**Robot vacuum cleaner with mop: product brief**

**Who and why**
- For small homes with hard floors and thin rugs, and buyers who want daily dust and hair gone without sweeping.
- It vacuums by itself and wipes the floor damp in the same pass. The wiping part comes off for washing.
- A cheap product: cost comes before features.

**Volume and maker**
- 100,000 a year.
- The maker moulds small household appliances and assembles them by hand.
- No mould may need more than two side slides, and nothing may be adjusted by skill on the line.

**Size and mass**
- Height at most 90 mm, to pass under furniture.
- The rigid body fits in a 340 mm circle.
- At most 2 kg empty.

**Cleaning**
- Suction at least 700 Pa.
- Room for at least 300 ml of dirt, emptied without turning the robot over.
- Carries 0.15 kg of dirt and water.
- Wipes a strip at least 190 mm wide.
- Reaches dirt right up to a wall beside it.

**Moving about**
- At least 0.2 m/s.
- Climbs rug edges of 4 mm, and keeps both driven wheels on the floor over dips of 10 mm.
- Notices furniture anywhere across its front half and turns away.
- Does not drive off stairs.

**Power**
- 7.4 V supply on board, 10 W in use, 1.1 hours a charge.
- Recharges overnight (8 hours) from our stock 12 V adapter, which has a 5.5 x 2.1 mm plug.

**Safety and environment**
- Household safety to IEC 60335-2-2. No finger may reach moving blades while the user empties the dirt.
- Indoors, with dust, hair and damp floors.

---

**What the floor asks of it**

At the limit of 2 kg plus 0.15 kg of dirt and water, the robot weighs 21 N. If the two driven wheels carry all of it, each has 10.5 N. A 4 mm rug edge then decides the wheel. With a 65 mm wheel the edge lies 15.6 mm ahead of the axle, so each wheel needs 10.5 N x 15.6 mm = 0.16 N m and a grip of 0.55. A 45 mm wheel would be easier to house, but it needs a grip of 0.69. I take 65 mm.

**Fitting everything between the wheels**

The dirt bin is the largest volume, so it goes in the middle, between the wheels. The caster, battery, brushes and main board lie ahead of it, and the fan behind. The bin lifts out through a lid. A drawer at the rear would need no lid, but the fan would lose its place.

The section of the bin ahead of its filter is about 2,650 mm2, and it is 127 mm wide inside: some 335 ml.

The fan stands upright with its axis fore and aft. Laid flat, motor and scroll take 54 mm of the 58 mm between floor and deck, which leaves 4 mm for the air to get in. Upright, the scroll clears deck and belly by 1.5 mm, with a shallow bulge in the belly.

**Getting dirt to a narrow mouth**

A roller brush would lift more from rugs, but it adds a motor, a gear train, bearings and a wide cavity. On hard floors two side brushes do the job. They turn inward and sweep to a mouth of 63 x 9 mm, with a soft lip that wipes the floor behind it. Their tufts reach 70 mm from axes 86 mm off centre, so they sweep to 156 mm where the body ends at 150.

Each brush has a 300-size motor and a 40 to 1 worm drive. Its 0.6 mN m gives 0.6 x 40 x 0.5 = 12 mN m at 125 rpm, or 0.17 N at the tips. Whether that suits deep pile is to be tested.

**Air**

The 50 mm impeller at 14,300 rpm has a tip speed of 37 m/s. Air density times speed squared is 1,680 Pa, and about half of that, 800 Pa, is a fair estimate. The pleated filter has 24 flanks of 6 x 120 mm, or about 170 cm2, so 3 l/s pass at 0.17 m/s. Two bulkheads lead the exhaust to the rear grilles and keep it away from the boards. With the bin out, three bars guard the inlet. Their gaps are at most 6.6 mm, and the standard test finger is 12 mm thick.

**Wheel drives**

A motor lying across the robot would be 31 mm long, where only 20 mm are free outboard of the tyre. I lay it fore and aft beside the wheel and turn the corner with a 20 to 1 worm. A planetary stage of 5 to 1 follows in the hub. At 8,000 rpm the wheel makes 80 rpm, or 0.27 m/s.

The motor's 2.5 mN m gives 2.5 x 100 x 0.45 = 0.11 N m. At the bridge's limit of 1 A it gives 0.2 N m, enough for the rug edge. The worm wastes half the power, but driven backwards it passes almost nothing, so no brake is needed.

The carrier's 10.5 mm journal runs in a nylon cover almost under the middle of the tyre. It sees 10.5 N over 10.5 x 3 mm, or 0.33 MPa. The 3 mm axle steadies the wheel and carries the worm gear.

Each drive swings on a steel pin and drops 15 mm under a coil spring.

**Keeping the nose down**

The caster roller trails 97 mm ahead of the axle, and the centre of mass should lie about 15 mm ahead of it. Dirt and water take away up to 0.15 x 65 = 10 kg mm, if all of it is water in the cloth, some 65 mm behind the axle. Four steel plates on the caster's dome, 126 g at 103 mm, give 13 kg mm. Without them a full robot would balance almost on its wheels. Dead weight is a crude answer, but a cheap one.

**Finding its way**

Mapping sensors would cost too much, so the robot bumps and turns. The bumper covers the front half and slides back 4 mm on four posts. Its two microswitches close between 1.3 and 3.7 mm of travel, so even the latest one reports before the stop, if the mouldings are true to size. A glancing hit swings the bumper 1.5 degrees and normally trips the nearer switch first.

Four infrared drop sensors look down, one at the front, one at the rear and one outboard of each wheel. The front one is 31 mm ahead of the caster's contact, and the robot must stop in that distance. The soft ramp of 0.5 s that spares the gears would take 0.27 x 0.5 / 2 = 68 mm, so at an edge the wheels have to stop harder, within 0.23 s. Even that takes 0.27 x 0.23 / 2 = 31 mm, the whole distance, with nothing left for the sensor's delay.

Without the rear sensor the robot could back off a step. It sits 134 mm behind the axle, where a round notch in the cloth keeps its view clear, and in reverse it stops the wheels together with the two side ones. The worst edge lies at a slant of 51 degrees: there a wheel follows only 19 mm behind the sensors. So the robot backs at half speed, and the same stop takes 0.135 x 0.23 / 2 = 16 mm.

**Wiping**

A cloth of backing, wadding and pile hangs on three strips of hook tape. The user wets it by hand and the wadding holds the water, so there is no tank or pump. At the strips the robot squeezes the cloth by 1 mm to press it on the floor.

**Power and leads**

Two 18650 cells give 7.4 V and 2 Ah behind a door in the belly. The jack feeds a 9.6 V regulator and a 0.37 A charger, and 2 / 0.37 is 5.4 hours plus the tail of the charge. At 0.28 A it would be 7.1 hours plus the tail, too close to the 8. With the pack down at 6 V the charger turns (9.6 - 6) x 0.37 = 1.3 W into heat. On a good copper area of the main board, at some 40 K/W, it gets about 53 K warmer than the air. The rocker switch cuts every drive but not charging.

The leads end in keyed plugs on the main board, and the pack plugs into a socket in its bay. The leads of the fan and the rear drop sensor pass through a notch in the left bulkhead, and each wheel lead has a slack loop for the swing.

**Making 100,000 a year**

This volume pays for moulds, and moulded ABS puts bosses, seats and ribs into one shot. Walls are mostly 1.6 to 2 mm with 0.6 degrees of draft. The chassis opens straight. The shell needs two slides, one for each grille.

Gears are acetal and nylon, and the brush cases are glass-filled nylon. The worms are turned from free-cutting steel. Axles and caster stem are cold-headed, the nose plates stamped, and seals, felts and cloth die-cut. Motors, switches, cells, sensors, pins and screws are bought.

**Assembly and service**

The caster and the battery's socket go into the chassis from below. Sensors, duct, nose plates, brush drives, wheel units under their hoods, fan, bumper, switches and board go in from above. Spigots line up the cases and hoods, so these need no adjusting. The finished top then goes on, with eight screws from below. Nozzle plate, battery, brushes and cloth follow from underneath, and the bin drops in last through the open lid.

The user can change the cloth and the filter. A brush or the battery takes one screw. A wheel drive means taking the top off.

**Check against the brief**

- Height: met, 80.4 mm of the 90 allowed, at the lid's finger lift with the body down on its stops; floating a few millimetres on its springs, it still passes.
- Body: met, 305 mm over bumper and strip, inside the 340 mm circle.
- Mass: estimated at 1.55 kg, to be weighed.
- Suction: 800 Pa estimated, to be tested.
- Dirt: met, about 335 ml where 300 are asked, lifted out from above.
- Carrying 0.15 kg: met on a level floor, on the estimated masses; the centre of mass stays (1.55 x 15 - 10) / 1.7 = 8 mm ahead of the axle.
- Wiped strip: met in width, 220 mm against 190; how well the cloth wipes between the hook strips is to be tested.
- Dirt at a wall: the tufts reach it; pick-up is to be tested.
- Speed: 0.27 m/s by the gearing, to be tested with the cloth's drag.
- Rug edge of 4 mm: the peak torque is enough, but the edge lies 15.6 mm ahead of the axle and the centre of mass only 8 to 15 mm, so the nose can lift and the robot lean back on its cloth. To be tested, with grip and cloth drag. Unless the cloth proves to carry the tail over, the nose weight has to grow until the centre of mass of a full robot lies beyond the 15.6 mm.
- Dip of 10 mm: the 15 mm drop covers it while the body floats less than 5 mm, which the tuning of spring and cloth must ensure; grip there is to be tested.
- Furniture: to be tested. A straight hit closes both switches, but the latest one has only 0.3 mm to spare before the stop. The tolerances of posts, slots and switch seats have to be added up, and the bumper given more travel if they exceed that.
- Stairs: not met yet forwards, as the hard stop alone takes all of the 31 mm; to be tested backwards at half speed. Backwards this is to be tested at a slant as well, where the stop of 16 mm leaves only 3 mm to spare. Forwards there is no spare at all, so the delay of sensors and controller must be worked out first, and the stop shortened or the speed lowered to make room for it.
- Supply of 7.4 V: met.
- 10 W and 1.1 hours: the hours are met. The budget is 1.42 A, so the 2 Ah cells last 2 / 1.42 = 1.41 hours, and still 1.1 hours when they have aged to 78% of their capacity. Cells of 1.5 Ah would stop after 1.06 hours. The 10 W is narrowly missed, as 1.42 A is 10.5 W. Whether a slower fan can save the half watt has to be worked out once its suction is measured.
- Charging: about 6 hours, to be tested, with the heat of regulator and charger; the plug fits.
- Fingers at the blades: the guard's gaps are about half the test finger's thickness, and the blades start 9 mm behind its front face; to be tested with the finger.
- IEC 60335-2-2: to be tested.
- Dust, hair and damp floors: to be tested. A mesh keeps hair out of the pleats and felt washers sit round the brush shafts, but hair may still wind round wheels and caster, and damp may cloud the drop sensors.
- Slides: met, never more than two.
- No skilled adjusting: met. The fan's rotor has to be balanced after welding, which would take skill by hand, so a machine measures each rotor and trims it by itself. If the rotor's 7 g sit 0.1 mm off the axis, it mills 7 x 0.1 / 22 = 0.03 g off the back disc, 22 mm from the axis.
- Cost: not costed, and the price of the balancing machine has to be worked out too.

One more weak spot is the ride height. An empty robot puts 15.2 x 82 / 97 / 2 = 6.4 N on each wheel, and the spring pushes down with an estimated 5.8 N. The cloth also carries some weight, so the body may float off its upper stops. Spring and cloth must be tuned together, by trials that show how much of the weight the cloth takes. The model has neither this tuning nor a slower fan yet, nor a shorter stop, a heavier nose or more bumper travel.

design.py (build123d, millimetres) builds the pieces and their assembly, and ends with product, the parts list, where each made piece names the folder of its shop programs. Its other words: bodies: what moves as one, the first standing still; joins: how the copies of a body hold; joints: a tree, each at 0 in the pose drawn; stops: copies that meet at the end of a range; rolls: how it runs on the floor; cables: drawn only; order: each copy with the way it comes from, and how far; show: about six seconds of the product at work; along: threaded on before the wire is fixed; limbs: a latch, tab or flap that bends as part of its piece; yearly: how many are made in a year; spec: the ratings, loads, sizes and flows of such a product; turn: leaves its place by turning; drives: what moves each axis; tools: tool points with their payload. Part 1 of 4:

FILE: design.py
import math

from build123d import *

# Robot vacuum with a mop cloth. The bumper faces +y, the switch is on the +x side.

SIDES = (1, -1)  # right, left
DRAFT = 0.6
LEAN = math.tan(math.radians(DRAFT))
WALL = 2
THIN = 1.6  # wall of the small mouldings
PLAY = 0.2
PIN_SEAT, KNURL_D = 1.97, 2.15  # hole in plastic, and the ridges of a knurled 2 mm pin or shaft
CUT = Mode.SUBTRACT
KEEP = Mode.INTERSECT

# Thread-forming screws, ISO 7049 ST2.9 and ST2.2
BIG_PILOT, BIG_CLEAR, BIG_BOSS = 2.3, 3.2, 6
SMALL_PILOT, SMALL_CLEAR, SMALL_BOSS, SMALL_SINK = 1.7, 2.4, 5, 4.8
SMALL_SPIGOT, BIG_SPIGOT, SPIGOT_HIGH, SPIGOT_PLAY = 4.2, 4.6, 1.2, 0.15  # round a screw, they line up the two pieces that it joins
LEAD_IN = 0.4

# Body
BODY_R = 150
BELLY_Z, BELLY_R, BELLY_STRETCH, BELLY_BLEND = 12, 125, 4, 4
FLOOR_Z = BELLY_Z + WALL
FLANGE_Z = 22
SEAM_Z = FLANGE_Z + WALL
NOSE_R = 141  # edge of the chassis behind the bumper
RIM_Z, RIM_LAND, RIM_FOOT_Z = 79, 1.5, 73.6
GROOVE_Z, GROOVE_R = 72, 142.2
DECK_Z, DECK_R = 74, 137.5
CEILING_Z = DECK_Z - WALL
FRONT_WALL_R = 138.2
SHELL_END_Y, END_SLANT = -5, 0.5  # where the side wall ends, and the slope of its end in plan
TOWER_R, TOWER_ANGLES, TOWER_D, TOWER_Z = 130, (5, 67, -66), 7, 58
WIDE_TOWER, WIDE_TOWER_D = (66, -76), 11
GRILLE_ANGLE, GRILLE_LONG, GRILLE_Z, GRILLE_PITCH, GRILLE_SLOT, GRILLE_COUNT = -55.2, 55, 36.2, 4.3, 1.8, 8
FOOT_PAD, FOOT_PAD_D = (32, -36), 11
BULGE_Y, BULGE_R, BULGE_Z = (-95, -68), 50, 10
SPRUE_AT, SPRUE_D = (0, -64), 4
BULKHEAD_ANGLE, BULKHEAD_THICK, FAN_WIRE_X, REAR_WIRE_X = -39, 1.9, -81, -84.2  # with the well, two bulkheads shut the fan's exhaust in with the grilles

# Lid, panel and button
LID_R, LID_Z, LID_EDGE_Y, PANEL_EDGE_Y, SKIRT = 141, 79.3, 44, 45, 1.7
UNDER_Z = LID_Z - WALL
FACET, FACET_HIGH, FACET_Y = 14.5, 0.7, 43.5
PLAIN_CELLS = [(column, row) for column in range(-2, 2) for row in (9, 10)] + [(-1, 12), (0, 12)]  # the name field and the blister
LIFT_Y, LIFT_D, LIFT_HIGH = -146, 26, 1.4  # the blister for a fingertip
HINGE_X, HINGE_Y, HINGE_Z, HINGE_OPEN = 52, 59, DECK_Z, 100
ARM_WIDE, ARM_R, ARM_INNER_R, ARM_RIB, KNUCKLE_R, LEG_Y = 12, 26.6, 18, 1.6, 3, 65.5
STUB_D, STUB_SPAN = 4, 19
SLOT_Y, SLOT_WIDE = (31, LEG_Y + 1), 13.6
LID_PAD_R, LID_PAD_D, LID_PAD_ANGLES = 134, 7, (16, -11, -38, -65)
STOP_SCREW_X, STOP_SCREW_Y = 12, 50  # a screw on each side of an arm holds the panel down against the open lid
PANEL_SCREWS, PANEL_BOSS_Z = (*[(HINGE_X + way * STOP_SCREW_X, STOP_SCREW_Y) for way in SIDES], (36, 120)), 70.5
BUTTON_Y, BUTTON_WIDE, BUTTON_CORNER, BUTTON_STEM, BUTTON_FLANGE, BUTTON_TRAVEL = 102, 20, 7.5, 4, 1.2, 0.25
BUTTON_FLOAT = 0.4  # it rides on the switch, with this much to spare at both ends of the stroke
MAGNET_Y, MAGNET_D, MAGNET_HIGH, MAGNET_SKIN = -126, 6, 3, 0.8  # 4 N keep the lid shut when the robot is turned over

# Bumper
BUMPER_Y, BUMPER_TRAVEL, BUMPER_LIP_R, BUMPER_FLANGE_R = 3, 4, 143.2, 144
STRIP_Z, STRIP_HIGH, STRIP_THICK, STRIP_START, STRIP_CORNER = 27.5, 8, 2, 8, 3
TONGUES = ((22.5, 43.8, 116, 150), (108, 140, 62, 80))  # x and y limits
GUIDE_POSTS, GUIDE_D = ((37.5, 126), (112.5, 68)), 4
SWAY, SIDE_TRAVEL = 1.7, 6.5  # a glancing hit swings the bumper 1.5 degrees about the far side post
TONGUE_TOP = SEAM_Z + WALL
STRIKER_Y, STRIKER_Z = TONGUES[0][2], 35
BUMP_SPRING_X, BUMP_SPRING_Z, BUMP_SPRING_D, BUMP_SPRING_WIRE, BUMP_SPRING_LONG = 26, 30.5, 6, 0.4, 16
# The switches close 8.5 +-1.2 from their holes; the striker goes from 11 to 7, so the last of them closes before the stop
BUMP_SWITCH, BUMP_SWITCH_Z = (37.3, STRIKER_Y - 11), 27

# Switch recess
RECESS_ANGLE, RECESS_WIDE, RECESS_TOP, RECESS_R, RECESS_EAR, RECESS_CORNER = -18.7, 33.6, 44.5, 140, 3, 1.5
ROCKER_AT = (-6.5, 32)
JACK_AT, JACK_D, JACK_FLAT = (7.5, 34), 8, 3.4  # 5.5 x 2.1 socket with an M8 x 1 thread, clocked by its flat
SWITCH_BOARD, SWITCH_BOARD_DEPTH = (-15, 15, 25.5, 66), 13  # it lies on the back of the jack
SWITCH_BOARD_PLUG = (8, 50)

# Bin well, duct and nozzle
WELL_X, WELL_Y, WELL_SPLIT_Z, WELL_CHAMFER = 69, (-56, 21), 42, 1.2
WELL_STEP_X, WELL_STEP_Z = 33, 45  # the seam in its front wall steps up on each side of the port
SLOPE_Y, SLOPE_Z, SLOPE_RUN = 9, 27, 11.4  # foot of the 45 degree slope and its length in plan
PORT_Y, PORT_Z = SLOPE_Y + SLOPE_RUN / 2, SLOPE_Z + SLOPE_RUN / 2
TUNNEL_Y, TUNNEL_KNEE_Z = 36, 22
PORT_WIDE, PORT_HIGH, FRAME_WIDE, FRAME_HIGH, FRAME_THICK = 63, 9, 70, 15.6, 1.2
DUCT_TILT, DUCT_WALL, DUCT_SEAL, DUCT_SQUEEZE = 35, 1.3, 2, 0.55
NOZZLE_X, NOZZLE_Y, NOZZLE_CORNER = 68, (3.4, 40), 17
NOZZLE_SCREWS = ((-54, 8), (0, 8), (54, 8))
MOUTH_Y, LIP_THICK, LIP_FLANGE = 23.2, 1.4, 1.2
LIP_PLAN = ((33, 21.8), (39, 29.3), (39, 33.4))

# Bin
BIN_X, BIN_Y, BIN_Z, BIN_TOP, BIN_STEP_Y, BIN_FOOT = 65.7, (-52.4, 19.25), FLOOR_Z + WALL, 67, 3.5, 2
BIN_FLANGE, BIN_RIB_X, BIN_OUTLET_D, OUTLET_SEAL, BIN_PAD = 1.4, 45, 28, 3, (FOOT_PAD[0], -4)
COVER_Z, COVER_LIP, COVER_SEAL, COVER_KEY_X = 69, 7, 2, 40
BEAD_WIDE, BEAD_HIGH = 0.9, 0.6  # only this bead sinks into the cover's seal
COVER_POST = (HINGE_X, 12)  # the shut lid holds the bin down on these posts, over the duct's seal and close to its arms
CATCH_Y, CATCH_WIDE, CATCH_WINDOW, CATCH_THICK, CATCH_Z, BARB = -17, 16, 10, 1.5, 55, 1
FILTER_Y, FILTER_WIDE, FILTER_HIGH, FILTER_WALL, FILTER_FLANGE, FILTER_FELT, FILTER_SQUEEZE = -48, 122.6, 40, 1.3, 1.5, 3, 0.4
PLEAT_DEEP, PLEATS, PLEAT_THICK, MESH_THICK = 7.5, 12, 0.35, 0.3
FILTER_DEEP = FILTER_WALL + PLEAT_DEEP
FELT_Y = FILTER_Y + FILTER_DEEP - FILTER_FLANGE - FILTER_FELT
HANDLE_Y, HANDLE_Z, HANDLE_R, HANDLE_WIDE, HANDLE_THICK, HANDLE_EYE = -22, 73.4, 30, 6, 3, 5  # over the empty bin's centre of mass
FLAP_WIDE, FLAP_LONG, FLAP_THICK = 68, 12.6, 0.05  # 150 Pa open it

# Battery, a pack of two 18650 cells
DOOR_X, DOOR_Y, DOOR_WIDE, DOOR_SCREW_X, DOOR_EAR = 44, 66.5, 39, 45.5, 9
DOOR_TABS, DOOR_TAB_WIDE = (-10, 10), 8
BAY_X, BAY_WIDE, BAY_Z = 39, 37.8, 35
PACK_X, PACK_LONG, PACK_WIDE, PACK_HIGH, PACK_ROUND, PAD_THICK = -29.8, 68, 37, 19, 9.2, 3
# The pack has 90 mm of lead, and is plugged into a socket in the roof of the empty bay before it goes in
PACK_PLUG_X, PACK_PLUG_Z, PACK_PLUG_GRIP, PACK_PLUG_NOSE, PACK_SOCKET_LONG, PACK_SOCKET_EARS = -35.2, 24.5, 6.5, (3.7, 6.4, 5), 9, 11.2
PACK_SOCKET_Z = PACK_PLUG_Z + PACK_PLUG_GRIP
PACK_SOCKET_ARM, PACK_SOCKET_ROOT = 0.8, 1  # the socket's sprung arms, which stand on a bridge at its mouth

# Caster
CASTER_Y, CASTER_D, CASTER_ROOF_Z = 108, 39, 26.5
ROLLER_D, ROLLER_WIDE, TRAIL, TURRET_Z = 22, 14, 6, 14.5
# A thin steel stem in a long bore: on a floor with friction 0.3 it swivels unless its own friction passes 0.33, and greased it has 0.1
STEM_D, STEM_Z, STEM_BORE_Z, STEM_COLLAR_D, STEM_COLLAR, STEM_BOSS = 3, (25, 45), (31.5, 42.8), 5, 1, 7
COLLAR_Z = STEM_BORE_Z[0] - STEM_COLLAR
CLIP_GROOVE, CLIP_GROOVE_WIDE, CLIP_D, CLIP_THICK, CLIP_Z = 2.3, 0.7, 6, 0.6, STEM_BORE_Z[1] + PLAY  # DIN 6799

# Nose weight: steel plates on the caster's dome put the centre of mass 15 mm ahead of the axle
WEIGHT_WIDE, WEIGHT_THICK, WEIGHT_PLATES, WEIGHT_BORE, WEIGHT_HOLE, WEIGHT_POST = 40, 3, 4, 12, 6.6, (13, 12)
WEIGHT_Z = CASTER_ROOF_Z + WALL
WEIGHT_TOP = WEIGHT_Z + WEIGHT_PLATES * WEIGHT_THICK

# Drop sensors: place and heading
SENSORS = (((128.6, 29.5), 101), ((-128.6, 29.5), 79), ((0, 132.7), 0), ((0, -128.7), 0))
SENSOR_LONG, SENSOR_WIDE, SENSOR_LEDGE = 18, 6, 1.5
SENSOR_ARM_ROOT = 4.5  # the sprung arms hang from the top of the sensor's holder

# Wheel units: worm 20 to 1, then planets 5 to 1. All four gear cases and the caster's stem run in a plastic-safe gear grease (lithium PAO, NLGI 2).
WHEEL_D, WHEEL_X, WHEEL_WIDE, AXLE_Y = 65, 93, 16, 5
AXLE_Z = WHEEL_D / 2
HUB_R, TREAD_DEEP, TREAD_COUNT, TREAD_LONG = 28, 2, 36, 3
TYRE_LUGS, LUG_HIGH, LUG_LONG, LUG_WIDE = 12, 0.5, 2, 3  # they bite into the tyre that is stretched over them
CASE_X, CASE_R, CASE_HALF = 111, 21, 8.5
PIVOT_Y, PIVOT_D, PIVOT_LONG, DROOP = 47, 3, 28, 20
PIVOT_X, PIVOT_FLOAT, PIVOT_SEAT = CASE_X - PIVOT_LONG / 2, 0.3, 5.6  # the seat takes the longest pin to ISO 2338
PIVOT = (PIVOT_Y - AXLE_Y, SEAM_Z - AXLE_Z)
OPENING_X, OPENING_Y, OPENING_STEP, HOOD_Y, HOOD_Z = (83.5, 121.3), (-33, 40), (102.3, -20.5), 53, 69
HOOD_WALL, HOOD_EAR, HOOD_STEP_X, HOOD_SCREWS = 1.8, 3, 101, ((77.2, -25), (93, PIVOT_Y), (CASE_X, -27))
WORM_MODULE, WORM_PITCH_R, WORM_THREAD, WORM_GAP, WORM_ROOT_WIDE, WORM_BORE = 0.6, 3, 15, 2.2, 0.4, 2  # 0.08 of backlash
WORM_LEAD, WORM_TIP_R, WORM_ROOT_R = math.pi * WORM_MODULE, WORM_PITCH_R + WORM_MODULE, WORM_PITCH_R - 1.25 * WORM_MODULE
MOTOR_SHAFT = 10
WORM_DRILL, WORM_DRILLED = 1.8, MOTOR_SHAFT - WORM_GAP  # the press ends when the shaft meets the floor of the bore
WORM_REAMED = WORM_DRILLED - 0.5
BUSH_BORE, BUSH_D, BUSH_LONG = 3, 6, 4  # sintered bush for the tip of a wheel's worm; it and the motor's front bush take the thrust
WORM_JOURNAL, WORM_LONG = BUSH_BORE - 0.04, WORM_THREAD + BUSH_LONG - PLAY
WORM_SEAT = 2.02  # the fine straight knurl on a 2 mm motor shaft, as its mean diameter
WORM_WHEEL_TEETH, WORM_WHEEL_WIDE = 20, 3.5
GEAR_MODULE, SUN_TEETH, PLANET_TEETH, RING_TEETH = 0.7, 12, 18, 48
ORBIT_R, PLANET_PIN_D = GEAR_MODULE * (SUN_TEETH + PLANET_TEETH) / 2, 3
PLANET_ANGLES, PLANET_WIDE, RING_R, RING_FLOOR, RING_END, SUN_NECK = (0, 120, 240), 6, 19.5, -9.3, -15.5, 10
CARRIER_Z, CARRIER_D, CARRIER_HEX = RING_END - PLAY, 31, 8
# The carrier's journal runs in the ring's cover, under the middle of the tyre, and carries the robot
RING_MOUTH, RING_MOUTH_D, RING_LUG_R, RING_LUG_TURN = CARRIER_Z - WALL - PLAY, 36, 22.4, 70
JOURNAL_D, JOURNAL_LONG = 10.5, 3
JOURNAL_END = RING_MOUTH - JOURNAL_LONG - PLAY
HUB_FACE, HUB_RIBS = WHEEL_X - WHEEL_WIDE / 2 - CASE_X, 6
# The axle turns with the wheel: its head clamps the hub on the carrier, and its tip runs in the outer case
AXLE_D, AXLE_LONG, AXLE_NECK_D, AXLE_NECK, AXLE_HEAD_D, AXLE_HEAD, AXLE_SINK, AXLE_BOSS = 3, 32, 4.5, 8.2, 7, 1.4, 0.8, 3.2
MOTOR_U, MOTOR_V = 9, WORM_PITCH_R + WORM_MODULE * WORM_WHEEL_TEETH / 2
BUSH_U = MOTOR_U - WORM_GAP - WORM_THREAD - 0.05
POD_HALF, POD_END = 13.8, 41.5
CASE_SCREWS = ((-16, 4.3), (-1.5, -16.4), (22, -8.5))
SPRING_D, SPRING_WIRE, SPRING_Z = 10, 0.7, AXLE_Z + MOTOR_V + POD_HALF
SPRING_SPIGOT, SPRING_GRIP, SPRING_GUIDE = SPRING_D - 2 * SPRING_WIRE, 5, 7.5  # the case's spigot grips the spring, and the hood's pointed one finds it
UP_STOP_Y = 22

# Side brushes: worm 40 to 1
BRUSH, BRUSH_R, BRUSH_POSE = (86, 80), 70, (38, 0)
BRUSH_DISH_R, BRUSH_DISH_Z, BRUSH_PIT = 27, 15, (75.5, 70.5)
BRUSH_HUB_R, BRUSH_HUB_Z, BRUSH_TOP_Z, BRUSH_ARM_R = 10.5, 5, 14, 28
BRUSH_SEAT_Z, BRUSH_RING_D, BRUSH_RING = 7.3, 8, 0.8  # the white ring under its screw marks the left brush
TUFT_ROOT_R, TUFT_ROOT_Z, TUFT_THICK, TUFT_SLOPE = 12, 9.4, 2.4, 15  # the floor bends the tip of a tuft up by 7 mm
BRUSH_GEAR_Z, BRUSH_TEETH, BRUSH_SHAFT_D, BRUSH_SQUARE, BRUSH_SQUARE_Z = 32, 40, 7, 4.4, 8.5
BRUSH_MOTOR_U, BRUSH_MOTOR_V = 14, -(WORM_PITCH_R + WORM_MODULE * BRUSH_TEETH / 2)
BRUSH_CASE_R, BRUSH_CASE_DEEP, BRUSH_BULKHEAD, BRUSH_TUBE_Z, BRUSH_CASE_TURN = 13.3, 4.1, 1.5, 18.7, (195, 15)
BRUSH_EARS, BRUSH_EAR_D = ((-17, 6.7), (15.5, 9.5), (20, -32.5)), 7

# Fan
FAN_Y, FAN_Z = -91, WELL_SPLIT_Z
IMPELLER_R, IMPELLER_Z, BLADE_Z, SHROUD_Z, BLADES, EYE_R = 25, 5.4, 6.8, 15, 9, 13
SHROUD_THICK, VANE_PIN_D = 1.2, 1
# Two volutes open from tongues 1.9 mm off the impeller to ports in the back plate; the housing stays 1.5 mm from deck and belly
SCROLL_R, SCROLL_DEEP, VOLUTE_R, VOLUTE_FLAT, VOLUTE_CORNER, FAN_PORT = 26.9, 18, 36, 24.9, 6, (-26, 2)
SCROLL_SCREWS = [(way * x, way * y) for way in SIDES for x, y in ((27.5, -18.4), (38.9, 17))]
SNOUT_R, SNOUT_END, SLEEVE_R, SLEEVE_START, SLEEVE_FLANGE_R, SLEEVE_FLANGE = 14.7, 33, 18, 26, 20.5, 1.3
GUARD_Z, GUARD_PITCH = 3, 8  # bars that keep fingers from the impeller when the bin is out
FAN_LUG_X, FAN_LUG_V, FAN_LUG_BACK, GROMMET_HIGH, GROMMET_NECK, GROMMET_BORE = 19, -13, 9, 5.6, 6, 4

# Can motors: diameter, across flats, length, end cap, tabs, shaft, boss diameter, boss height
WHEEL_MOTOR = (24.2, 18.3, 30.8, 6, 3.5, MOTOR_SHAFT, 8, 2)  # size 280
BRUSH_MOTOR = (24.4, 24.4, 12.3, 2.5, 2.5, MOTOR_SHAFT, 6, 1.2)  # size 300
FAN_MOTOR = (24.4, 24.4, 30.8, 4, 3.5, 10.5, 6.4, 1.6)  # size 370
MOTOR_TAB, MOTOR_SCREW = 8, 8.5  # terminals and front threads, from the axis

# Bump switches
MICRO_HX = -5.4  # lever's hinge along x
MICRO_HY = 5.3  # lever's hinge above the mounting holes
MICRO_REACH = 10  # from the lever's hinge to the middle of its bow
MICRO_LIFT = 21  # lever's slope at rest
MICRO_WIDE = 3.2  # lever width
MICRO_BOW = 1.45  # outside radius of the simulated roller
MICRO_L = 12.8  # case length
MICRO_H = 6.5  # case height
MICRO_T = 5.8  # case thickness
MICRO_BELOW = 1.5  # mounting holes above the case's foot
MICRO_PITCH = 6.5  # between the mounting holes
MICRO_HOLE = 2  # mounting hole
MICRO_PX = -1.5  # plunger from the middle, along x
MICRO_PD = 1.6  # plunger diameter
MICRO_TX = [-5.08, 0, 5.08]  # terminals along x
MICRO_TERM_W = 1.2  # terminal width
MICRO_TERM_L = 3.5  # terminal length
MICRO_TERM_T = 0.5  # terminal thickness
MICRO_EYE = 0  # hole in the terminal, 0 for none
LEVER_SWING = 20

# Rocker switch
ROCKER_L = 15  # rim length, in front of the panel
ROCKER_W = 10.5  # rim width
ROCKER_RIM = 1.5  # rim thickness
ROCKER_CUT_L = 13.5  # cut-out length
ROCKER_CUT_W = 8.5  # cut-out width
ROCKER_PANEL_MIN = 0.8  # thinnest panel
ROCKER_PANEL_MAX = 2  # thickest panel
ROCKER_DEPTH = 10.5  # body depth behind the panel's front, without the tabs
ROCKER_TILT = 11  # tilt of the rocker to either side
ROCKER_TAB_W = 2.8  # width of the push-on tabs
ROCKER_TAB_L = 6  # length of the tabs
ROCKER_TABS = [[0, 0], [5, 0]]  # tabs' places, x and y

# Tactile switch
TACT_W = 6  # body, both ways
TACT_H = 9.5  # height of the button's top over the board
TACT_HB = 3.5  # height of the body over the board
TACT_BUTTON = 3.5  # button diameter
TACT_RIM = 9.5  # height of the button's round part; below H if a square head for a cap stands on it
TACT_SQ = 0.0  # side of the square head, 0 if none
TACT_PX = 6.5  # terminals apart along x, middle of hole or pad
TACT_PY = 4.5  # terminals apart along y
TACT_LEG = 0.7  # terminal width
TACT_PIN = 3.5  # terminal length below the board's top, 0 for surface mount
TACT_SPAN = 7  # width over the terminals
TACT_HOLE = 1

# Main board
BOARD_X, BOARD_Y, BOARD_Z, BOARD_THICK, BOARD_CORNER = 44, (48, 126), 48, 1.6, 5
BOARD_TOP = BOARD_Z + BOARD_THICK
BOARD_SCREWS = ((33, 53), (WEIGHT_POST[0], CASTER_Y + WEIGHT_POST[1]))
PLUG_PITCH, PLUG_WIDE, PLUG_HIGH = 2, 5.3, 8.8  # JST PA
PLUGS = {  # ways, place, heading
    "power": (4, (39, 70), 90), "right wheel": (2, (39, 81), 90), "right brush": (2, (39, 90), 90), "right drop": (4, (39, 101), 90),
    "battery": (3, (-39, 66), 90), "fan": (2, (-39, 75), 90), "left wheel": (2, (-39, 83), 90), "left brush": (2, (-39, 91), 90),
    "left drop": (4, (-39, 101), 90), "rear drop": (4, (-39, 113), 90), "right bump": (2, (26, 121), 0), "left bump": (2, (-26, 121), 0), "front drop": (4, (0, 118), 0),
}
LAMPS = ((6.8, BUTTON_Y), (-6.8, BUTTON_Y))  # they shine through the button
LOOM_Z = 63

# Mop
HOOK_THICK, MOP_BACKING, MOP_WADDING, MOP_R = 2, 3, 3, 126
MOP_CRUSH = 1
MOP_NOTCH_R = 12  # keeps the cloth out of the rear drop sensor's view
MOP_PILE = BELLY_Z - HOOK_THICK - MOP_BACKING - MOP_WADDING + MOP_CRUSH
LONG_HOOK, LONG_HOOK_Y = (100, 14), -6
SHORT_HOOK, SHORT_HOOK_AT, SHORT_HOOK_ANGLE = (55, 9), (85.5, -74), 49
MOP_PLAN = ((62, 1), (66, -44), (114, -52))


def polar(r, angle, at=(0, 0)):
    return at[0] + r * math.cos(math.radians(angle)), at[1] + r * math.sin(math.radians(angle))


def pairs(*spots):
    """Each place on the right, then on the left."""
    return [(side * x, y) for x, y in spots for side in SIDES]


def rect(x0, x1, y0, y1, corner=0):
    with BuildSketch() as outline:
        with Locations(((x0 + x1) / 2, (y0 + y1) / 2)):
            if corner:
                RectangleRounded(abs(x1 - x0), abs(y1 - y0), corner)
            else:
                Rectangle(abs(x1 - x0), abs(y1 - y0))
    return outline.sketch


def centred(long, wide, corner=0):
    return rect(-long / 2, long / 2, -wide / 2, wide / 2, corner)


def disc(d, *spots):
    with BuildSketch() as outline:
        with Locations(*(spots or [(0, 0)])):
            Circle(d / 2)
    return outline.sketch


def polygon(*points):
    turn = sum(a[0] * b[1] - a[1] * b[0] for a, b in zip(points, points[1:] + points[:1]))
    with BuildSketch() as outline:
        Polygon(*(points if turn > 0 else points[::-1]), align=None)
    return outline.sketch


def symmetric(*points):
    """An outline from the corners of its right half."""
    return polygon(*points, *[(-x, y) for x, y in points[::-1]])


def both(outline):
    return [outline, outline.mirror(Plane.YZ)]


def faces_of(outlines):
    faces = [face for outline in (outlines if isinstance(outlines, list) else [outlines]) for face in outline.faces()]
    return [face if face.normal_at().Z > 0 else -face for face in faces]


def drafted(face, rise, draft):
    """One outline, raised with draft; a stepped one keeps its corners sharp."""
    if draft and (len(face.edges()) <= 4 or face.inner_wires()):
        return Solid.extrude_taper(face, rise, draft)
    solid = Solid.extrude(face, rise)
    return solid.draft(solid.faces().filter_by(Plane.XY, reverse=True), Plane.XY, draft) if draft else solid


def tapered(outlines, z0, z1, draft=DRAFT):
    """Solids that have these outlines at z0 and narrow by the draft toward z1."""
    solids = [drafted(face, (0, 0, abs(z1 - z0)), draft) for face in faces_of(outlines)]
    return [Pos(0, 0, z0) * (solid if z1 > z0 else solid.mirror(Plane.XY)) for solid in solids]


def prism(outlines, z0, z1, mode=Mode.ADD, draft=DRAFT):
    add(tapered(outlines, z0, z1, draft), mode=mode)


def plate(outlines, z0, z1, mode=Mode.ADD):
    prism(outlines, z0, z1, mode, 0)


def posts(spots, d, z0, z1, mode=Mode.ADD, draft=DRAFT):
    """Round bosses or pockets, d across at z0."""
    high, ends = abs(z1 - z0), [d / 2, d / 2 - abs(z1 - z0) * math.tan(math.radians(draft))]
    with Locations(*[(x, y, (z0 + z1) / 2) for x, y in spots]):
        if draft:
            Cone(*(ends if z1 > z0 else ends[::-1]), high, mode=mode)
        else:
            Cylinder(d / 2, high, mode=mode)


def holes(spots, d, z0, z1):
    posts(spots, d, z0, z1, CUT, 0)


def pilots(spots, d, mouth, floor):
    """Deep cored holes for thread-forming screws."""
    posts(spots, d, mouth, floor, CUT, 0.55)


def turned(*points):
    """The solid of a section (radius, z) about z."""
    return Solid.revolve(Plane.XZ * polygon(*points).face(), 360, Axis.Z)


def lead_ins(spots, d, mouth, way):
    """Chamfers on the mouths of bores that run up (1) or down (-1)."""
    posts(spots, d + 2 * LEAD_IN, mouth, mouth + way * (LEAD_IN + 0.1), CUT, 45)


def pegs(spots, d, z0, z1, point=LEAD_IN):
    """Round pins with a chamfered end at z1."""
    shoulder = z1 - math.copysign(point, z1 - z0)
    add([Pos(spot) * turned((0, z0), (d / 2, z0), (d / 2, shoulder), (d / 2 - point, z1), (0, z1)) for spot in spots])


def sockets(spots, spigot, mouth):
    """Counterbores for the spigots of the piece below."""
    holes(spots, spigot + SPIGOT_PLAY, mouth, mouth + SPIGOT_HIGH + 0.1)


def across(section, x0, x1):
    """The solid of a section (y, z) from x0 to x1."""
    return Solid.extrude(Plane.YZ.offset(x0) * section.face(), (x1 - x0, 0, 0))


def rod(start, end, d):
    way = Vector(end) - Vector(start)
    return Solid.make_cylinder(d / 2, way.length, Plane(start, z_dir=way))


def gear(module, teeth, pressure, backlash, phase=0, addendum=0.95, dedendum=1.25):
    """Involute spur teeth, the first one at the phase angle."""
    pitch, slope = module * teeth / 2, math.radians(pressure)
    base, tip, root = pitch * math.cos(slope), pitch + addendum * module, pitch - dedendum * module

    def half(r):
        lean = math.acos(min(base / r, 1))
        return math.degrees((math.pi * module / 2 - backlash) / 2 / pitch + math.tan(slope) - slope - math.tan(lean) + lean)

    low, edges = max(base, root), []
    for k in range(teeth):
        middle = phase + 360 * k / teeth
        for way in (-1, 1):
            edges.append(Edge.make_three_point_arc(*[polar(r, middle + way * half(r)) for r in (low, (low + tip) / 2, tip)]))
            if low > root:
                edges.append(Edge.make_line(polar(root, middle + way * half(low)), polar(low, middle + way * half(low))))
        edges.append(Edge.make_line(polar(tip, middle - half(tip)), polar(tip, middle + half(tip))))
        edges.append(Edge.make_line(polar(root, middle + half(low)), polar(root, middle + 360 / teeth - half(low))))
    return Face(Wire.combine(edges)[0])


def tooth_twist(teeth):
    """Degrees from face to face of a worm wheel."""
    return math.degrees(WORM_WHEEL_WIDE * WORM_LEAD / (2 * math.pi * WORM_PITCH_R) / (WORM_MODULE * teeth / 2))


def worm_wheel(teeth, phase):
    """Right-hand helical teeth that lie along the worm's thread."""
    twist = tooth_twist(teeth)
    section = Pos(0, 0, -WORM_WHEEL_WIDE / 2) * faces_of(gear(WORM_MODULE, teeth, 20, 0.08, phase - twist / 2))[0]
    return Solid.extrude_linear_with_rotation(section, (0, 0, 0), (0, 0, WORM_WHEEL_WIDE), twist)


ORIGIN = [(0, 0)]
TOWERS = pairs(*[polar(TOWER_R, angle) for angle in TOWER_ANGLES])
RECESS_PLANE = Plane((*polar(RECESS_R, RECESS_ANGLE), 0), (*polar(1, RECESS_ANGLE + 90), 0), (*polar(1, RECESS_ANGLE), 0))
BRUSH_DRIVES = [Location((side * BRUSH[0], BRUSH[1], BRUSH_GEAR_Z), (0, 0, turn)) for side, turn in zip(SIDES, BRUSH_CASE_TURN)]
BRUSH_SCREWS = [tuple((drive * Pos(ear)).position)[:2] for drive in BRUSH_DRIVES for ear in BRUSH_EARS]
BUMP_SCREWS, BUMP_PEGS = (pairs((BUMP_SWITCH[0] + way * MICRO_PITCH / 2, BUMP_SWITCH[1])) for way in SIDES)
FAN_POSTS = pairs((FAN_LUG_X, FAN_Y - FAN_LUG_BACK))
WEIGHT_SCREWS = pairs((WEIGHT_POST[0], CASTER_Y - WEIGHT_POST[1]))
GROMMET_Z = FAN_Z + FAN_LUG_V - GROMMET_HIGH / 2


def belly(r):
    """The round of the underside, drawn a little longer toward the front."""
    with BuildSketch() as outline:
        with Locations((0, BELLY_STRETCH / 2)):
            SlotCenterToCenter(BELLY_STRETCH, 2 * r, rotation=90)
    return outline.sketch


def ahead(y):
    """All that lies in front of the slanted ends that meet the side wall at y."""
    return symmetric((BODY_R - 30, y - 30 * END_SLANT), (BODY_R + 20, y + 20 * END_SLANT), (BODY_R + 20, BODY_R + 20))


def bumper_bay(r, y):
    return ahead(y) - disc(2 * r)


def wheel_opening(grow, front):
    (x0, x1), (step_x, step_y) = OPENING_X, OPENING_STEP
    rear = OPENING_Y[0] - grow
    return polygon((x0 - grow, rear), (step_x + grow, rear), (step_x + grow, step_y - grow), (x1 + grow, step_y - grow), (x1 + grow, front + grow), (x0 - grow, front + grow))


def hood_outline(grow):
    """The front steps in beside the gear case, so that a screw stands next to the pivot."""
    return wheel_opening(grow, HOOD_Y) - rect(0, HOOD_STEP_X - grow, OPENING_Y[1] + grow, BODY_R)


def pivot_seat(side):
    return rod((side * (PIVOT_X - PIVOT_FLOAT), PIVOT_Y, SEAM_Z), (side * (PIVOT_X + PIVOT_LONG + PIVOT_FLOAT), PIVOT_Y, SEAM_Z), PIVOT_D)


def pivot_blocks(inner, outer):
    """Plan of the blocks round both ends of the pivot pin."""
    block = Pos(CASE_X, PIVOT_Y) * centred(PIVOT_LONG + 2 * PIVOT_FLOAT + 2.4, PIVOT_SEAT, 1.5)
    return block - rect(inner, outer, 0, BODY_R)


def well(grow):
    return rect(-WELL_X - grow, WELL_X + grow, WELL_Y[0] - grow, WELL_Y[1] + grow)


def well_steps(grow):
    return both(rect(WELL_STEP_X - grow, WELL_X + 4, WELL_Y[1] - 0.6 - grow, WELL_Y[1] + 4))


def bulkheads(reach):
    return both((Rot(0, 0, BULKHEAD_ANGLE) * rect(0, reach, -BULKHEAD_THICK / 2, BULKHEAD_THICK / 2)) - well(0.4))


def tunnel(grow):
    """Section of the room under the slope of the well, through which the duct rises."""
    rear, front = SLOPE_Y + WALL - grow, TUNNEL_Y + grow
    rise, fall = SLOPE_Z - SLOPE_Y + (grow - WALL) * math.sqrt(2), TUNNEL_Y + TUNNEL_KNEE_Z + grow * math.sqrt(2)
    return polygon((rear - 0.15, BELLY_Z + 1), (rear, rear + rise), ((fall - rise) / 2, (fall + rise) / 2), (front, fall - front), (front + 0.15, BELLY_Z + 1))


def nozzle_outline(grow):
    with BuildSketch() as outline:
        add(rect(-NOZZLE_X - grow, NOZZLE_X + grow, NOZZLE_Y[0] - grow, NOZZLE_Y[1] + grow))
        fillet(outline.vertices().group_by(Axis.Y)[-1], NOZZLE_CORNER + grow)
        fillet(outline.vertices().group_by(Axis.Y)[0], 1.5)
    return outline.sketch


def door_outline(grow):
    return Pos(0, DOOR_Y) * centred(2 * (DOOR_X + grow), DOOR_WIDE + 2 * grow, 1.5) + disc(DOOR_EAR + 2 * grow, (DOOR_SCREW_X, DOOR_Y))


def door_slots(grow, x0=-DOOR_X - 4, x1=-BAY_X + 0.5):
    half = DOOR_TAB_WIDE / 2 + 0.5 + grow
    return [rect(x0, x1, DOOR_Y + y - half, DOOR_Y + y + half) for y in DOOR_TABS]


def bay(grow):
    return Pos(0, DOOR_Y) * centred(2 * (BAY_X + grow), BAY_WIDE + 2 * grow)


def sensor_pockets(grow):
    return [Location((*at, 0), (0, 0, heading)) * centred(SENSOR_LONG + 2 * grow, SENSOR_WIDE + grow, grow and 1 + grow) for at, heading in SENSORS]


def make_chassis():
    root, step_z = BELLY_Z + 1, FLOOR_Z + WALL
    caster, dishes = [(0, CASTER_Y)], pairs(BRUSH)
    spring_y = STRIKER_Y - BUMP_SPRING_LONG
    small_screws = [*NOZZLE_SCREWS, (DOOR_SCREW_X, DOOR_Y)]
    droop = math.radians(DROOP)
    stop_z = SEAM_Z + (AXLE_Z + MOTOR_V - POD_HALF - SEAM_Z - (PIVOT_Y - OPENING_Y[1] - 0.15) * math.sin(droop)) / math.cos(droop)
    recess = Location((*polar(RECESS_R, RECESS_ANGLE), 0), (0, 0, RECESS_ANGLE + 90))
    with BuildPart() as chassis:
        plate(disc(2 * BODY_R) - bumper_bay(NOSE_R, SHELL_END_Y), BELLY_Z, SEAM_Z)
        prism(belly(BELLY_R + SEAM_Z - BELLY_Z - WALL * math.sqrt(2)), SEAM_Z, FLOOR_Z, CUT, 45)
        # Lip that locates the shell
        lip = disc(2 * (BODY_R - WALL - PLAY)) - disc(2 * (BODY_R - WALL - PLAY - 1.4))
        plate(lip - ahead(SHELL_END_Y - 3) - recess * centred(RECESS_WIDE + 14, 30), SEAM_Z, SEAM_Z + 2)
        # Lower half of the bin well, with the slope and the tunnel under it
        with BuildPart():
            add(across(tunnel(WALL), -BODY_R, BODY_R))
            prism(well(1.3) + nozzle_outline(0.1), root, WELL_SPLIT_Z, KEEP)
        with BuildPart():
            prism(well(1.3), root, WELL_SPLIT_Z)
            prism(well(-0.6), WELL_SPLIT_Z, root, CUT)
            add(rod((0, WELL_Y[0] - 5, FAN_Z), (0, WELL_Y[0] + 5, FAN_Z), 2 * SLEEVE_R), mode=CUT)
        prism([step & well(0.95) for step in well_steps(0)], WELL_SPLIT_Z, WELL_STEP_Z)
        with BuildPart():
            prism(bulkheads(BODY_R - WALL - 0.1), root, WELL_SPLIT_Z)
            plate(rect(REAR_WIRE_X - 1.4, FAN_WIRE_X + 2, -BODY_R, BODY_R), WELL_SPLIT_Z - 2.4, WELL_SPLIT_Z, CUT)
        plate([nozzle_outline(WALL), door_outline(WALL)], root, step_z)
        posts(pairs(FOOT_PAD, BIN_PAD), FOOT_PAD_D - 4, root, BIN_Z)
        posts(small_screws, SMALL_BOSS, root, 22)
        posts(NOZZLE_SCREWS, SMALL_BOSS - 0.2, 22, 25, draft=35)  # the bin's foot slides off these points
        # Battery bay, caster dome and brush dishes
        prism(bay(WALL - 0.2), root, BAY_Z + WALL)
        posts(caster, CASTER_D + 2 * THIN + 0.3, root, CASTER_ROOF_Z + WALL)
        prism(Pos(0, DOOR_Y + BAY_WIDE / 2 + WALL) * centred(21, 3), root, CASTER_ROOF_Z + WALL)
        prism(both(rect(18, 22, spring_y - 1.8, spring_y + 5)), root, CASTER_ROOF_Z + WALL)
        posts(caster, STEM_BOSS + 4.4, CASTER_ROOF_Z, STEM_BORE_Z[0] + THIN)
        posts(caster, STEM_D + 3.8, STEM_BORE_Z[0], STEM_BORE_Z[1])
        posts(dishes, 2 * (BRUSH_DISH_R + 2), root, BRUSH_DISH_Z + WALL, draft=50)
        posts(BRUSH_SCREWS, BIG_BOSS, root, BRUSH_GEAR_Z - THIN)
        pegs(BRUSH_SCREWS, SMALL_SPIGOT, BRUSH_GEAR_Z - THIN, BRUSH_GEAR_Z + SPIGOT_HIGH)  # through the case and into its cap
        # Wheel boxes, with the seats of the pivot pins and the rib that ends the droop
        with BuildPart():
            prism(both(hood_outline(HOOD_WALL + 0.1)), root, SEAM_Z)
            prism(both(rect(HOOD_STEP_X, OPENING_X[1], OPENING_Y[1] + THIN, HOOD_Y)), SEAM_Z, root, CUT)
        case_in, case_out = CASE_X - CASE_HALF - 0.1, CASE_X + CASE_HALF + 0.1
        prism(both(pivot_blocks(case_in, case_out)), root, SEAM_Z)
        prism(both(rect(case_in + 0.2, case_out, OPENING_Y[1] + 0.02, OPENING_Y[1] + THIN + 0.2)), root, stop_z)
        posts(pairs(*HOOD_SCREWS), BIG_BOSS + 0.3, root, SEAM_Z)
        pegs(pairs(*HOOD_SCREWS), BIG_SPIGOT, SEAM_Z, SEAM_Z + SPIGOT_HIGH)
        prism(sensor_pockets(2.6), root, SEAM_Z)
        # Screw towers, and posts for the board and the fan
        posts(TOWERS, TOWER_D + 2 * THIN + 0.2, root, TOWER_Z + WALL)
        posts(pairs(WIDE_TOWER), WIDE_TOWER_D + 2 * THIN + 0.2, root, TOWER_Z + WALL)
        posts(pairs(BOARD_SCREWS[0]), BIG_BOSS + 0.2, BAY_Z + 1, BOARD_Z)
        posts(pairs(BOARD_SCREWS[1]), BIG_BOSS + 0.2, CASTER_ROOF_Z + 1, BOARD_Z)
        posts(WEIGHT_SCREWS, BIG_BOSS, CASTER_ROOF_Z + 1, WEIGHT_TOP - 0.3)
        posts(FAN_POSTS, GROMMET_BORE + 0.35, root, GROMMET_Z + GROMMET_HIGH)
        prism([Pos(spot) * (centred(9, 1.4) + centred(1.4, 9)) for spot in FAN_POSTS], root, GROMMET_Z)
        # Bumper guides, spring cradles and switch posts
        posts(pairs(*GUIDE_POSTS), GUIDE_D + 0.24, root, TONGUE_TOP + 1)
        prism([Pos(spot) * (centred(THIN, 12) + centred(8, THIN)) for spot in pairs(*GUIDE_POSTS)], root, SEAM_Z)
        inside, outside = BUMP_SPRING_D / 2 + 0.1, BUMP_SPRING_D / 2 + 1.7
        cradle = rect(-outside, outside, -1.8, 5) - rect(-inside, inside, -0.18, 6)
        prism(both(Pos(BUMP_SPRING_X, spring_y) * cradle), root, BUMP_SPRING_Z + BUMP_SPRING_D / 2)
        prism(both(Pos(BUMP_SPRING_X, spring_y) * rect(-0.8, 0.8, -1, 5)), root, BUMP_SPRING_Z - BUMP_SPRING_D / 2)
        prism([Pos(spot) * centred(4, 4) for spot in BUMP_SCREWS + BUMP_PEGS], root, BUMP_SWITCH_Z)
        posts(BUMP_PEGS, MICRO_HOLE - 0.1, BUMP_SWITCH_Z, BUMP_SWITCH_Z + 3, draft=0)
        holes(BUMP_SCREWS, 1.35, BUMP_SWITCH_Z - 5, BUMP_SWITCH_Z)
        # Slots for the ears of the switch housing
        ear = RECESS_WIDE / 2 + THIN + RECESS_EAR
        prism([recess * half for half in both(rect(ear - 2.6, ear + 1.7, -1.6, THIN + 1.6) - rect(0, ear + 0.1, -0.05, THIN + 0.05))], SEAM_Z - 1, SEAM_Z + 8)
        # Bulge under the fan
        add(rod((0, BULGE_Y[0], BULGE_Z + BULGE_R), (0, BULGE_Y[1], BULGE_Z + BULGE_R), 2 * BULGE_R) & tapered(centred(60, 300), BULGE_Z, root, 0)[0])
        add(rod((0, BULGE_Y[0] + WALL, BULGE_Z + BULGE_R), (0, BULGE_Y[1] - WALL, BULGE_Z + BULGE_R), 2 * (BULGE_R - WALL)) & tapered(centred(60, 300), BULGE_Z, step_z, 0)[0], mode=CUT)
        posts([SPRUE_AT], SPRUE_D, BELLY_Z, BULGE_Z, draft=5)
        # The bevel, and all that is cored from below
        with BuildPart(mode=CUT):
            plate(disc(2 * BODY_R + 10), BELLY_Z, FLANGE_Z)
            with BuildPart(mode=CUT) as bowl:
                prism(belly(BELLY_R + FLANGE_Z - BELLY_Z), FLANGE_Z, BELLY_Z, draft=45)
                fillet(bowl.faces().sort_by(Axis.Z)[0].edges(), BELLY_BLEND)
        with BuildPart(mode=CUT):
            add(across(tunnel(0), -BODY_R, BODY_R))
            prism(nozzle_outline(-WALL), root, WELL_SPLIT_Z, KEEP)
        plate([nozzle_outline(0), door_outline(0)], BELLY_Z, FLOOR_Z, CUT)
        prism(Pos(0, PORT_Y + 0.7) * centred(PORT_WIDE + 2 * DUCT_WALL + 1, 10.3), root, WELL_SPLIT_Z - 3, CUT)
        prism(bay(0), root, BAY_Z, CUT)
        prism([Pos(PACK_X - PLAY - 0.75, DOOR_Y + way * (BAY_WIDE / 2 - 1.7)) * centred(1.5, 4.6) for way in SIDES], BAY_Z + 0.5, FLOOR_Z + 5)  # the pack's end stops
        plate(Pos(PACK_PLUG_X, DOOR_Y) * centred(PLUG_WIDE + PLAY, PACK_SOCKET_EARS + PLAY), BAY_Z - 1, BAY_Z + WALL, CUT)
        plate(door_slots(0), FLOOR_Z, step_z, CUT)
        posts(caster, CASTER_D, BELLY_Z, CASTER_ROOF_Z, CUT)
        posts(caster, STEM_BOSS + 1, CASTER_ROOF_Z, STEM_BORE_Z[0], CUT)
        holes(caster, STEM_D + PLAY, *STEM_BORE_Z)
        posts(dishes, 2 * BRUSH_DISH_R, BELLY_Z, BRUSH_DISH_Z, CUT, 50)
        plate([Pos(spot) * (disc(2 * BRUSH_HUB_R + 4.2) - disc(2 * BRUSH_HUB_R + 1.4)) for spot in dishes], BELLY_Z + 0.5, BRUSH_DISH_Z)
        holes(pairs(BRUSH_PIT), 2, BRUSH_DISH_Z, BRUSH_DISH_Z + 0.6)
        holes(dishes, BRUSH_SHAFT_D + 0.6, BRUSH_DISH_Z, BRUSH_DISH_Z + WALL)
        prism(both(wheel_opening(0, OPENING_Y[1])), SEAM_Z, BELLY_Z - 1, CUT)
        add([pivot_seat(side) for side in SIDES], mode=CUT)
        prism(sensor_pockets(1), BELLY_Z, SEAM_Z - SENSOR_LEDGE, CUT)
        plate(sensor_pockets(0), SEAM_Z - SENSOR_LEDGE, SEAM_Z, CUT)
        posts(TOWERS, TOWER_D, BELLY_Z, TOWER_Z, CUT)
        posts(pairs(WIDE_TOWER), WIDE_TOWER_D, BELLY_Z, TOWER_Z, CUT)
        holes(pairs(FOOT_PAD), FOOT_PAD_D, BELLY_Z, BELLY_Z + 0.6)
        holes(TOWERS + pairs(WIDE_TOWER), BIG_CLEAR, TOWER_Z, TOWER_Z + WALL)
        holes(pairs(*HOOD_SCREWS), BIG_PILOT, SEAM_Z - 7.5, SEAM_Z + SPIGOT_HIGH)
        holes(pairs(*BOARD_SCREWS), BIG_PILOT, BOARD_Z - 8.5, BOARD_Z)
        holes(BRUSH_SCREWS, SMALL_PILOT, BRUSH_GEAR_Z - 7.5, BRUSH_GEAR_Z + SPIGOT_HIGH)
        holes(WEIGHT_SCREWS, SMALL_PILOT, WEIGHT_TOP - 8, WEIGHT_TOP)
        holes(FAN_POSTS, SMALL_PILOT, GROMMET_Z - 1.4, GROMMET_Z + GROMMET_HIGH)
        holes(small_screws, SMALL_PILOT, FLOOR_Z, 20.5)
    return chassis.part


def grille_span(grow):
    """Rear view of both grilles, drawn forward through the wall."""
    half = math.degrees(math.asin(GRILLE_LONG / 2 / BODY_R))
    inner, outer = (polar(BODY_R, GRILLE_ANGLE + way * half)[0] for way in (-1, 1))
    view = both(rect(inner - 0.15 - grow, outer + 0.45 + grow, GRILLE_Z - 2 - grow, GRILLE_Z + (GRILLE_COUNT - 1) * GRILLE_PITCH + 2 + grow))
    return [Plane.XZ * solid for solid in tapered(view, BODY_R + 20 * bool(grow), 95, 0 if grow else DRAFT)]


def grille_slots(span):
    heights = [GRILLE_Z + k * GRILLE_PITCH for k in range(GRILLE_COUNT)]
    mouth, throat = GRILLE_SLOT / 2 + 0.05, GRILLE_SLOT / 2 - 0.05
    return [turned((BODY_R + 0.5, z - mouth), (BODY_R + 0.5, z + mouth), (BODY_R - 3.5, z + throat), (BODY_R - 3.5, z - throat)) & span for z in heights]

def tongue_notches():
    return [half for x0, x1, y0, y1 in TONGUES for half in both(rect(x0 - SWAY - 0.5, min(x1 + SWAY + 0.5, 130), y0 - SIDE_TRAVEL - 0.5, min(y1 + 0.5, 142)))]


def recess_notch(grow):
    wide = RECESS_WIDE / 2 + THIN + 0.1 + grow
    with BuildSketch() as notch:
        add(symmetric((wide + 0.25, SEAM_Z - 1), (wide, RECESS_TOP + THIN + 0.1 + grow)))
        fillet(notch.vertices().group_by(Axis.Y)[-1], RECESS_CORNER + THIN)
    return RECESS_PLANE * tapered(notch.sketch, 3, 14, 0)[0]


def hinge_slots():
    return both(rect(HINGE_X - SLOT_WIDE / 2, HINGE_X + SLOT_WIDE / 2, *SLOT_Y))


def stub_seats():
    return [rod((side * HINGE_X - STUB_SPAN / 2 - 0.3, HINGE_Y, HINGE_Z), (side * HINGE_X + STUB_SPAN / 2 + 0.3, HINGE_Y, HINGE_Z), STUB_D + PLAY) for side in SIDES]


def make_shell():
    top_r = BODY_R - (RIM_Z - SEAM_Z) * LEAN
    screws, button = pairs(*PANEL_SCREWS), [(0, BUTTON_Y)]
    with BuildPart() as shell:
        add(turned((0, SEAM_Z), (BODY_R, SEAM_Z), (top_r, RIM_Z - 0.4), (top_r - 0.4, RIM_Z), (top_r - RIM_LAND, RIM_Z), (GROOVE_R, RIM_FOOT_Z), (GROOVE_R, GROOVE_Z), (DECK_R, GROOVE_Z), (DECK_R, DECK_Z), (0, DECK_Z)))
        prism(bumper_bay(FRONT_WALL_R, SHELL_END_Y - 0.6), RIM_Z + 1, SEAM_Z - 1, CUT)
        with BuildPart(mode=CUT):
            add(turned((0, SEAM_Z), (BODY_R - WALL, SEAM_Z), (top_r - WALL + 0.03, RIM_Z - 4.5), (top_r - WALL - 1, RIM_Z - 4.5), (GROOVE_R + WALL, GROOVE_Z), (GROOVE_R + WALL, GROOVE_Z - WALL), (DECK_R - WALL, GROOVE_Z - WALL), (DECK_R - WALL, CEILING_Z), (0, CEILING_Z)))
            prism(bumper_bay(FRONT_WALL_R - WALL, SHELL_END_Y - 0.6 - WALL), RIM_Z + 1, SEAM_Z - 1, CUT)
            prism(bulkheads(BODY_R), RIM_Z - 4, WELL_SPLIT_Z, CUT)
        # Upper half of the bin well
        prism(well(WALL), DECK_Z - 1, WELL_SPLIT_Z)
        prism(well(0), DECK_Z, WELL_SPLIT_Z, CUT)
        prism(well(WELL_CHAMFER), DECK_Z, DECK_Z - WELL_CHAMFER - 0.5, CUT, 45)
        plate(well_steps(0.15), WELL_SPLIT_Z, WELL_STEP_Z + 0.1, CUT)
        add(rod((0, WELL_Y[0] - 5, FAN_Z), (0, WELL_Y[0] + 5, FAN_Z), 2 * SLEEVE_R), mode=CUT)
        # Bosses for the chassis screws
        posts(TOWERS + pairs(WIDE_TOWER), BIG_BOSS + 0.3, CEILING_Z, TOWER_Z + WALL)
        pilots(TOWERS + pairs(WIDE_TOWER), BIG_PILOT, TOWER_Z + WALL, CEILING_Z)
        # Hinge slots and seats
        plate(both(Pos(HINGE_X, HINGE_Y) * centred(STUB_SPAN + 4, 8)), CEILING_Z - 2.4, CEILING_Z)
        plate(hinge_slots(), CEILING_Z - 3, DECK_Z, CUT)
        add(stub_seats(), mode=CUT)
        # Pockets for the panel's bosses, and the guide of the button
        posts(screws, SMALL_BOSS + PLAY + 2 * THIN, CEILING_Z, PANEL_BOSS_Z - THIN)
        posts(screws, SMALL_BOSS + PLAY, DECK_Z, PANEL_BOSS_Z, CUT)
        holes(screws, SMALL_CLEAR, PANEL_BOSS_Z - THIN, PANEL_BOSS_Z)
        posts(pairs((BUTTON_WIDE / 2, BUTTON_Y)), 2.4, DECK_Z, UNDER_Z - BUTTON_FLANGE - BUTTON_TRAVEL - 2 * BUTTON_FLOAT, draft=0)  # they take a hard push off the board
        holes(LAMPS, 3.6, CEILING_Z, DECK_Z)
        posts(button, BUTTON_STEM + 3.6, CEILING_Z, CEILING_Z - 6)
        posts(button, BUTTON_STEM + 0.4, DECK_Z, CEILING_Z - 6, CUT)
        # Pocket of the magnet, from below
        posts([(0, MAGNET_Y)], MAGNET_D + 2.6, CEILING_Z, DECK_Z - MAGNET_SKIN - MAGNET_HIGH, draft=0)
        holes([(0, MAGNET_Y)], MAGNET_D + 0.1, DECK_Z - MAGNET_SKIN - MAGNET_HIGH, DECK_Z - MAGNET_SKIN)
        # Openings in the walls
        plate(tongue_notches(), SEAM_Z, TONGUE_TOP + PLAY, CUT)
        add(recess_notch(0), mode=CUT)
        add([slot for span in grille_span(0) for slot in grille_slots(span)], mode=CUT)
    return shell.part


def top_cover():
    """The dish from which lid and panel are both cut."""
    with BuildPart() as cover:
        posts(ORIGIN, 2 * LID_R, GROOVE_Z, LID_Z)
        fillet(cover.edges().group_by(Axis.Z)[-1], 1.2)
        posts(ORIGIN, 2 * (LID_R - SKIRT), GROOVE_Z, UNDER_Z, CUT)
    return cover.part


def beyond_seam(y, way):
    return tapered(rect(-160, 160, y, way * 160), LID_Z, GROOVE_Z - 1)[0]


def lift_dome(d, foot, rim):
    with BuildPart() as dome:
        with BuildSketch(Plane.XZ):
            with BuildLine():
                Polyline((0, rim + LIFT_HIGH), (0, foot), (d / 2 + 0.3, foot), (d / 2, rim))
                TangentArc((0, rim + LIFT_HIGH), (d / 2, rim), tangent=(1, 0))
            make_face()
        revolve(axis=Axis.Z)
    return Location((0, LIFT_Y, 0), (0, 0, -90)) * dome.part


def finger_notch():
    return lift_dome(LIFT_D - 2 * WALL, GROOVE_Z - 1, UNDER_Z + 0.1)


def arm_blanks():
    return tapered(both(Pos(HINGE_X, HINGE_Y) * centred(ARM_WIDE, 70)), UNDER_Z, HINGE_Z - ARM_R - 1)


def arm_throat(grow):
    """Side view of the gap in the hook of a hinge arm, which swings round the panel's edge and stops against it."""
    stop = Vector(PANEL_EDGE_Y - HINGE_Y, UNDER_Z - HINGE_Z).rotate(Axis.Z, HINGE_OPEN) + Vector(HINGE_Y, HINGE_Z)
    low, high = HINGE_Z - ARM_R, LID_Z + 1
    front = [(stop.X + grow + (z - stop.Y) * LEAN, z) for z in (low, high)]
    sides = polygon((LID_EDGE_Y - grow, high), (LID_EDGE_Y - grow + (high - low) * LEAN, low), *front)
    return sides & disc(2 * (ARM_INNER_R + grow), (HINGE_Y, HINGE_Z))


def make_lid():
    hinge = (HINGE_Y, HINGE_Z)
    side_view = disc(2 * ARM_R, hinge) & polygon((0, HINGE_Z), (0, 40), (LEG_Y - (HINGE_Z - 40) * LEAN, 40), (LEG_Y, HINGE_Z))
    side_view += polygon((HINGE_Y - ARM_R, HINGE_Z), (LID_EDGE_Y + 1, HINGE_Z), (LID_EDGE_Y + 1, UNDER_Z), (HINGE_Y - ARM_R - 0.04, UNDER_Z))
    side_view = side_view + disc(2 * KNUCKLE_R, hinge) - arm_throat(0)
    groove = (ARM_WIDE - 3 * ARM_RIB) / 2
    grooves = [[half for x in (-groove - ARM_RIB / 2 + 0.15, ARM_RIB / 2 - 0.15) for half in both(rect(HINGE_X + x, HINGE_X + x + groove, *span))] for span in ((HINGE_Y - ARM_R + THIN, 48.5), (50, LEG_Y - THIN))]
    cells = [((column + 0.5) * FACET, FACET_Y - (row + 0.5) * FACET) for column in range(-10, 10) for row in range(13) if (column, row) not in PLAIN_CELLS]
    with BuildPart() as lid:
        add(top_cover())
        add(beyond_seam(LID_EDGE_Y, 1), mode=CUT)
        # Two curved arms with three ribs each
        with BuildPart():
            add([across(side_view, -BODY_R, BODY_R) & blank for blank in arm_blanks()])
            with BuildPart(mode=CUT):
                prism(grooves[0], HINGE_Z - ARM_R - 1, UNDER_Z)
                prism(grooves[1], HINGE_Z - ARM_R - 1, HINGE_Z - KNUCKLE_R)
                add(across(arm_throat(THIN), -BODY_R, BODY_R), mode=CUT)
            add([rod((side * HINGE_X + way * (ARM_WIDE / 2 - 0.1), *hinge), (side * HINGE_X + way * STUB_SPAN / 2, *hinge), STUB_D) for side in SIDES for way in SIDES])
        plate(Pos(0, MAGNET_Y) * (disc(MAGNET_D + 2.4) - disc(MAGNET_D + 0.1)), UNDER_Z - MAGNET_HIGH, UNDER_Z)
        posts(pairs(*[polar(LID_PAD_R, angle) for angle in LID_PAD_ANGLES]), LID_PAD_D, UNDER_Z, UNDER_Z - 0.4, draft=0)
        # Blister for a fingertip, open below
        add(lift_dome(LIFT_D, UNDER_Z + 0.3, LID_Z - 0.1) & tapered(disc(2 * LID_R - 0.3), UNDER_Z, LID_Z + 2)[0])
        add(finger_notch(), mode=CUT)
        # Low pyramids, bevelled off at the edge
        facet = Solid.make_loft([centred(FACET - 0.1, FACET - 0.1).wire(), Vertex(0, 0, FACET_HIGH)], True)
        bevel = turned((0, LID_Z - 1), (LID_R + 1.5, LID_Z - 1), (LID_R - 4.5, LID_Z + 1), (0, LID_Z + 1))
        facets = [(Pos(x, y, LID_Z) * facet, math.hypot(abs(x) + FACET / 2, abs(y) + FACET / 2) > LID_R - 1.5) for x, y in cells if math.hypot(x, y) < LID_R]
        add([solid & bevel if at_edge else solid for solid, at_edge in facets])
    return lid.part


def button_outline(grow):
    return centred(BUTTON_WIDE + 2 * grow, BUTTON_WIDE + 2 * grow, BUTTON_CORNER + grow)
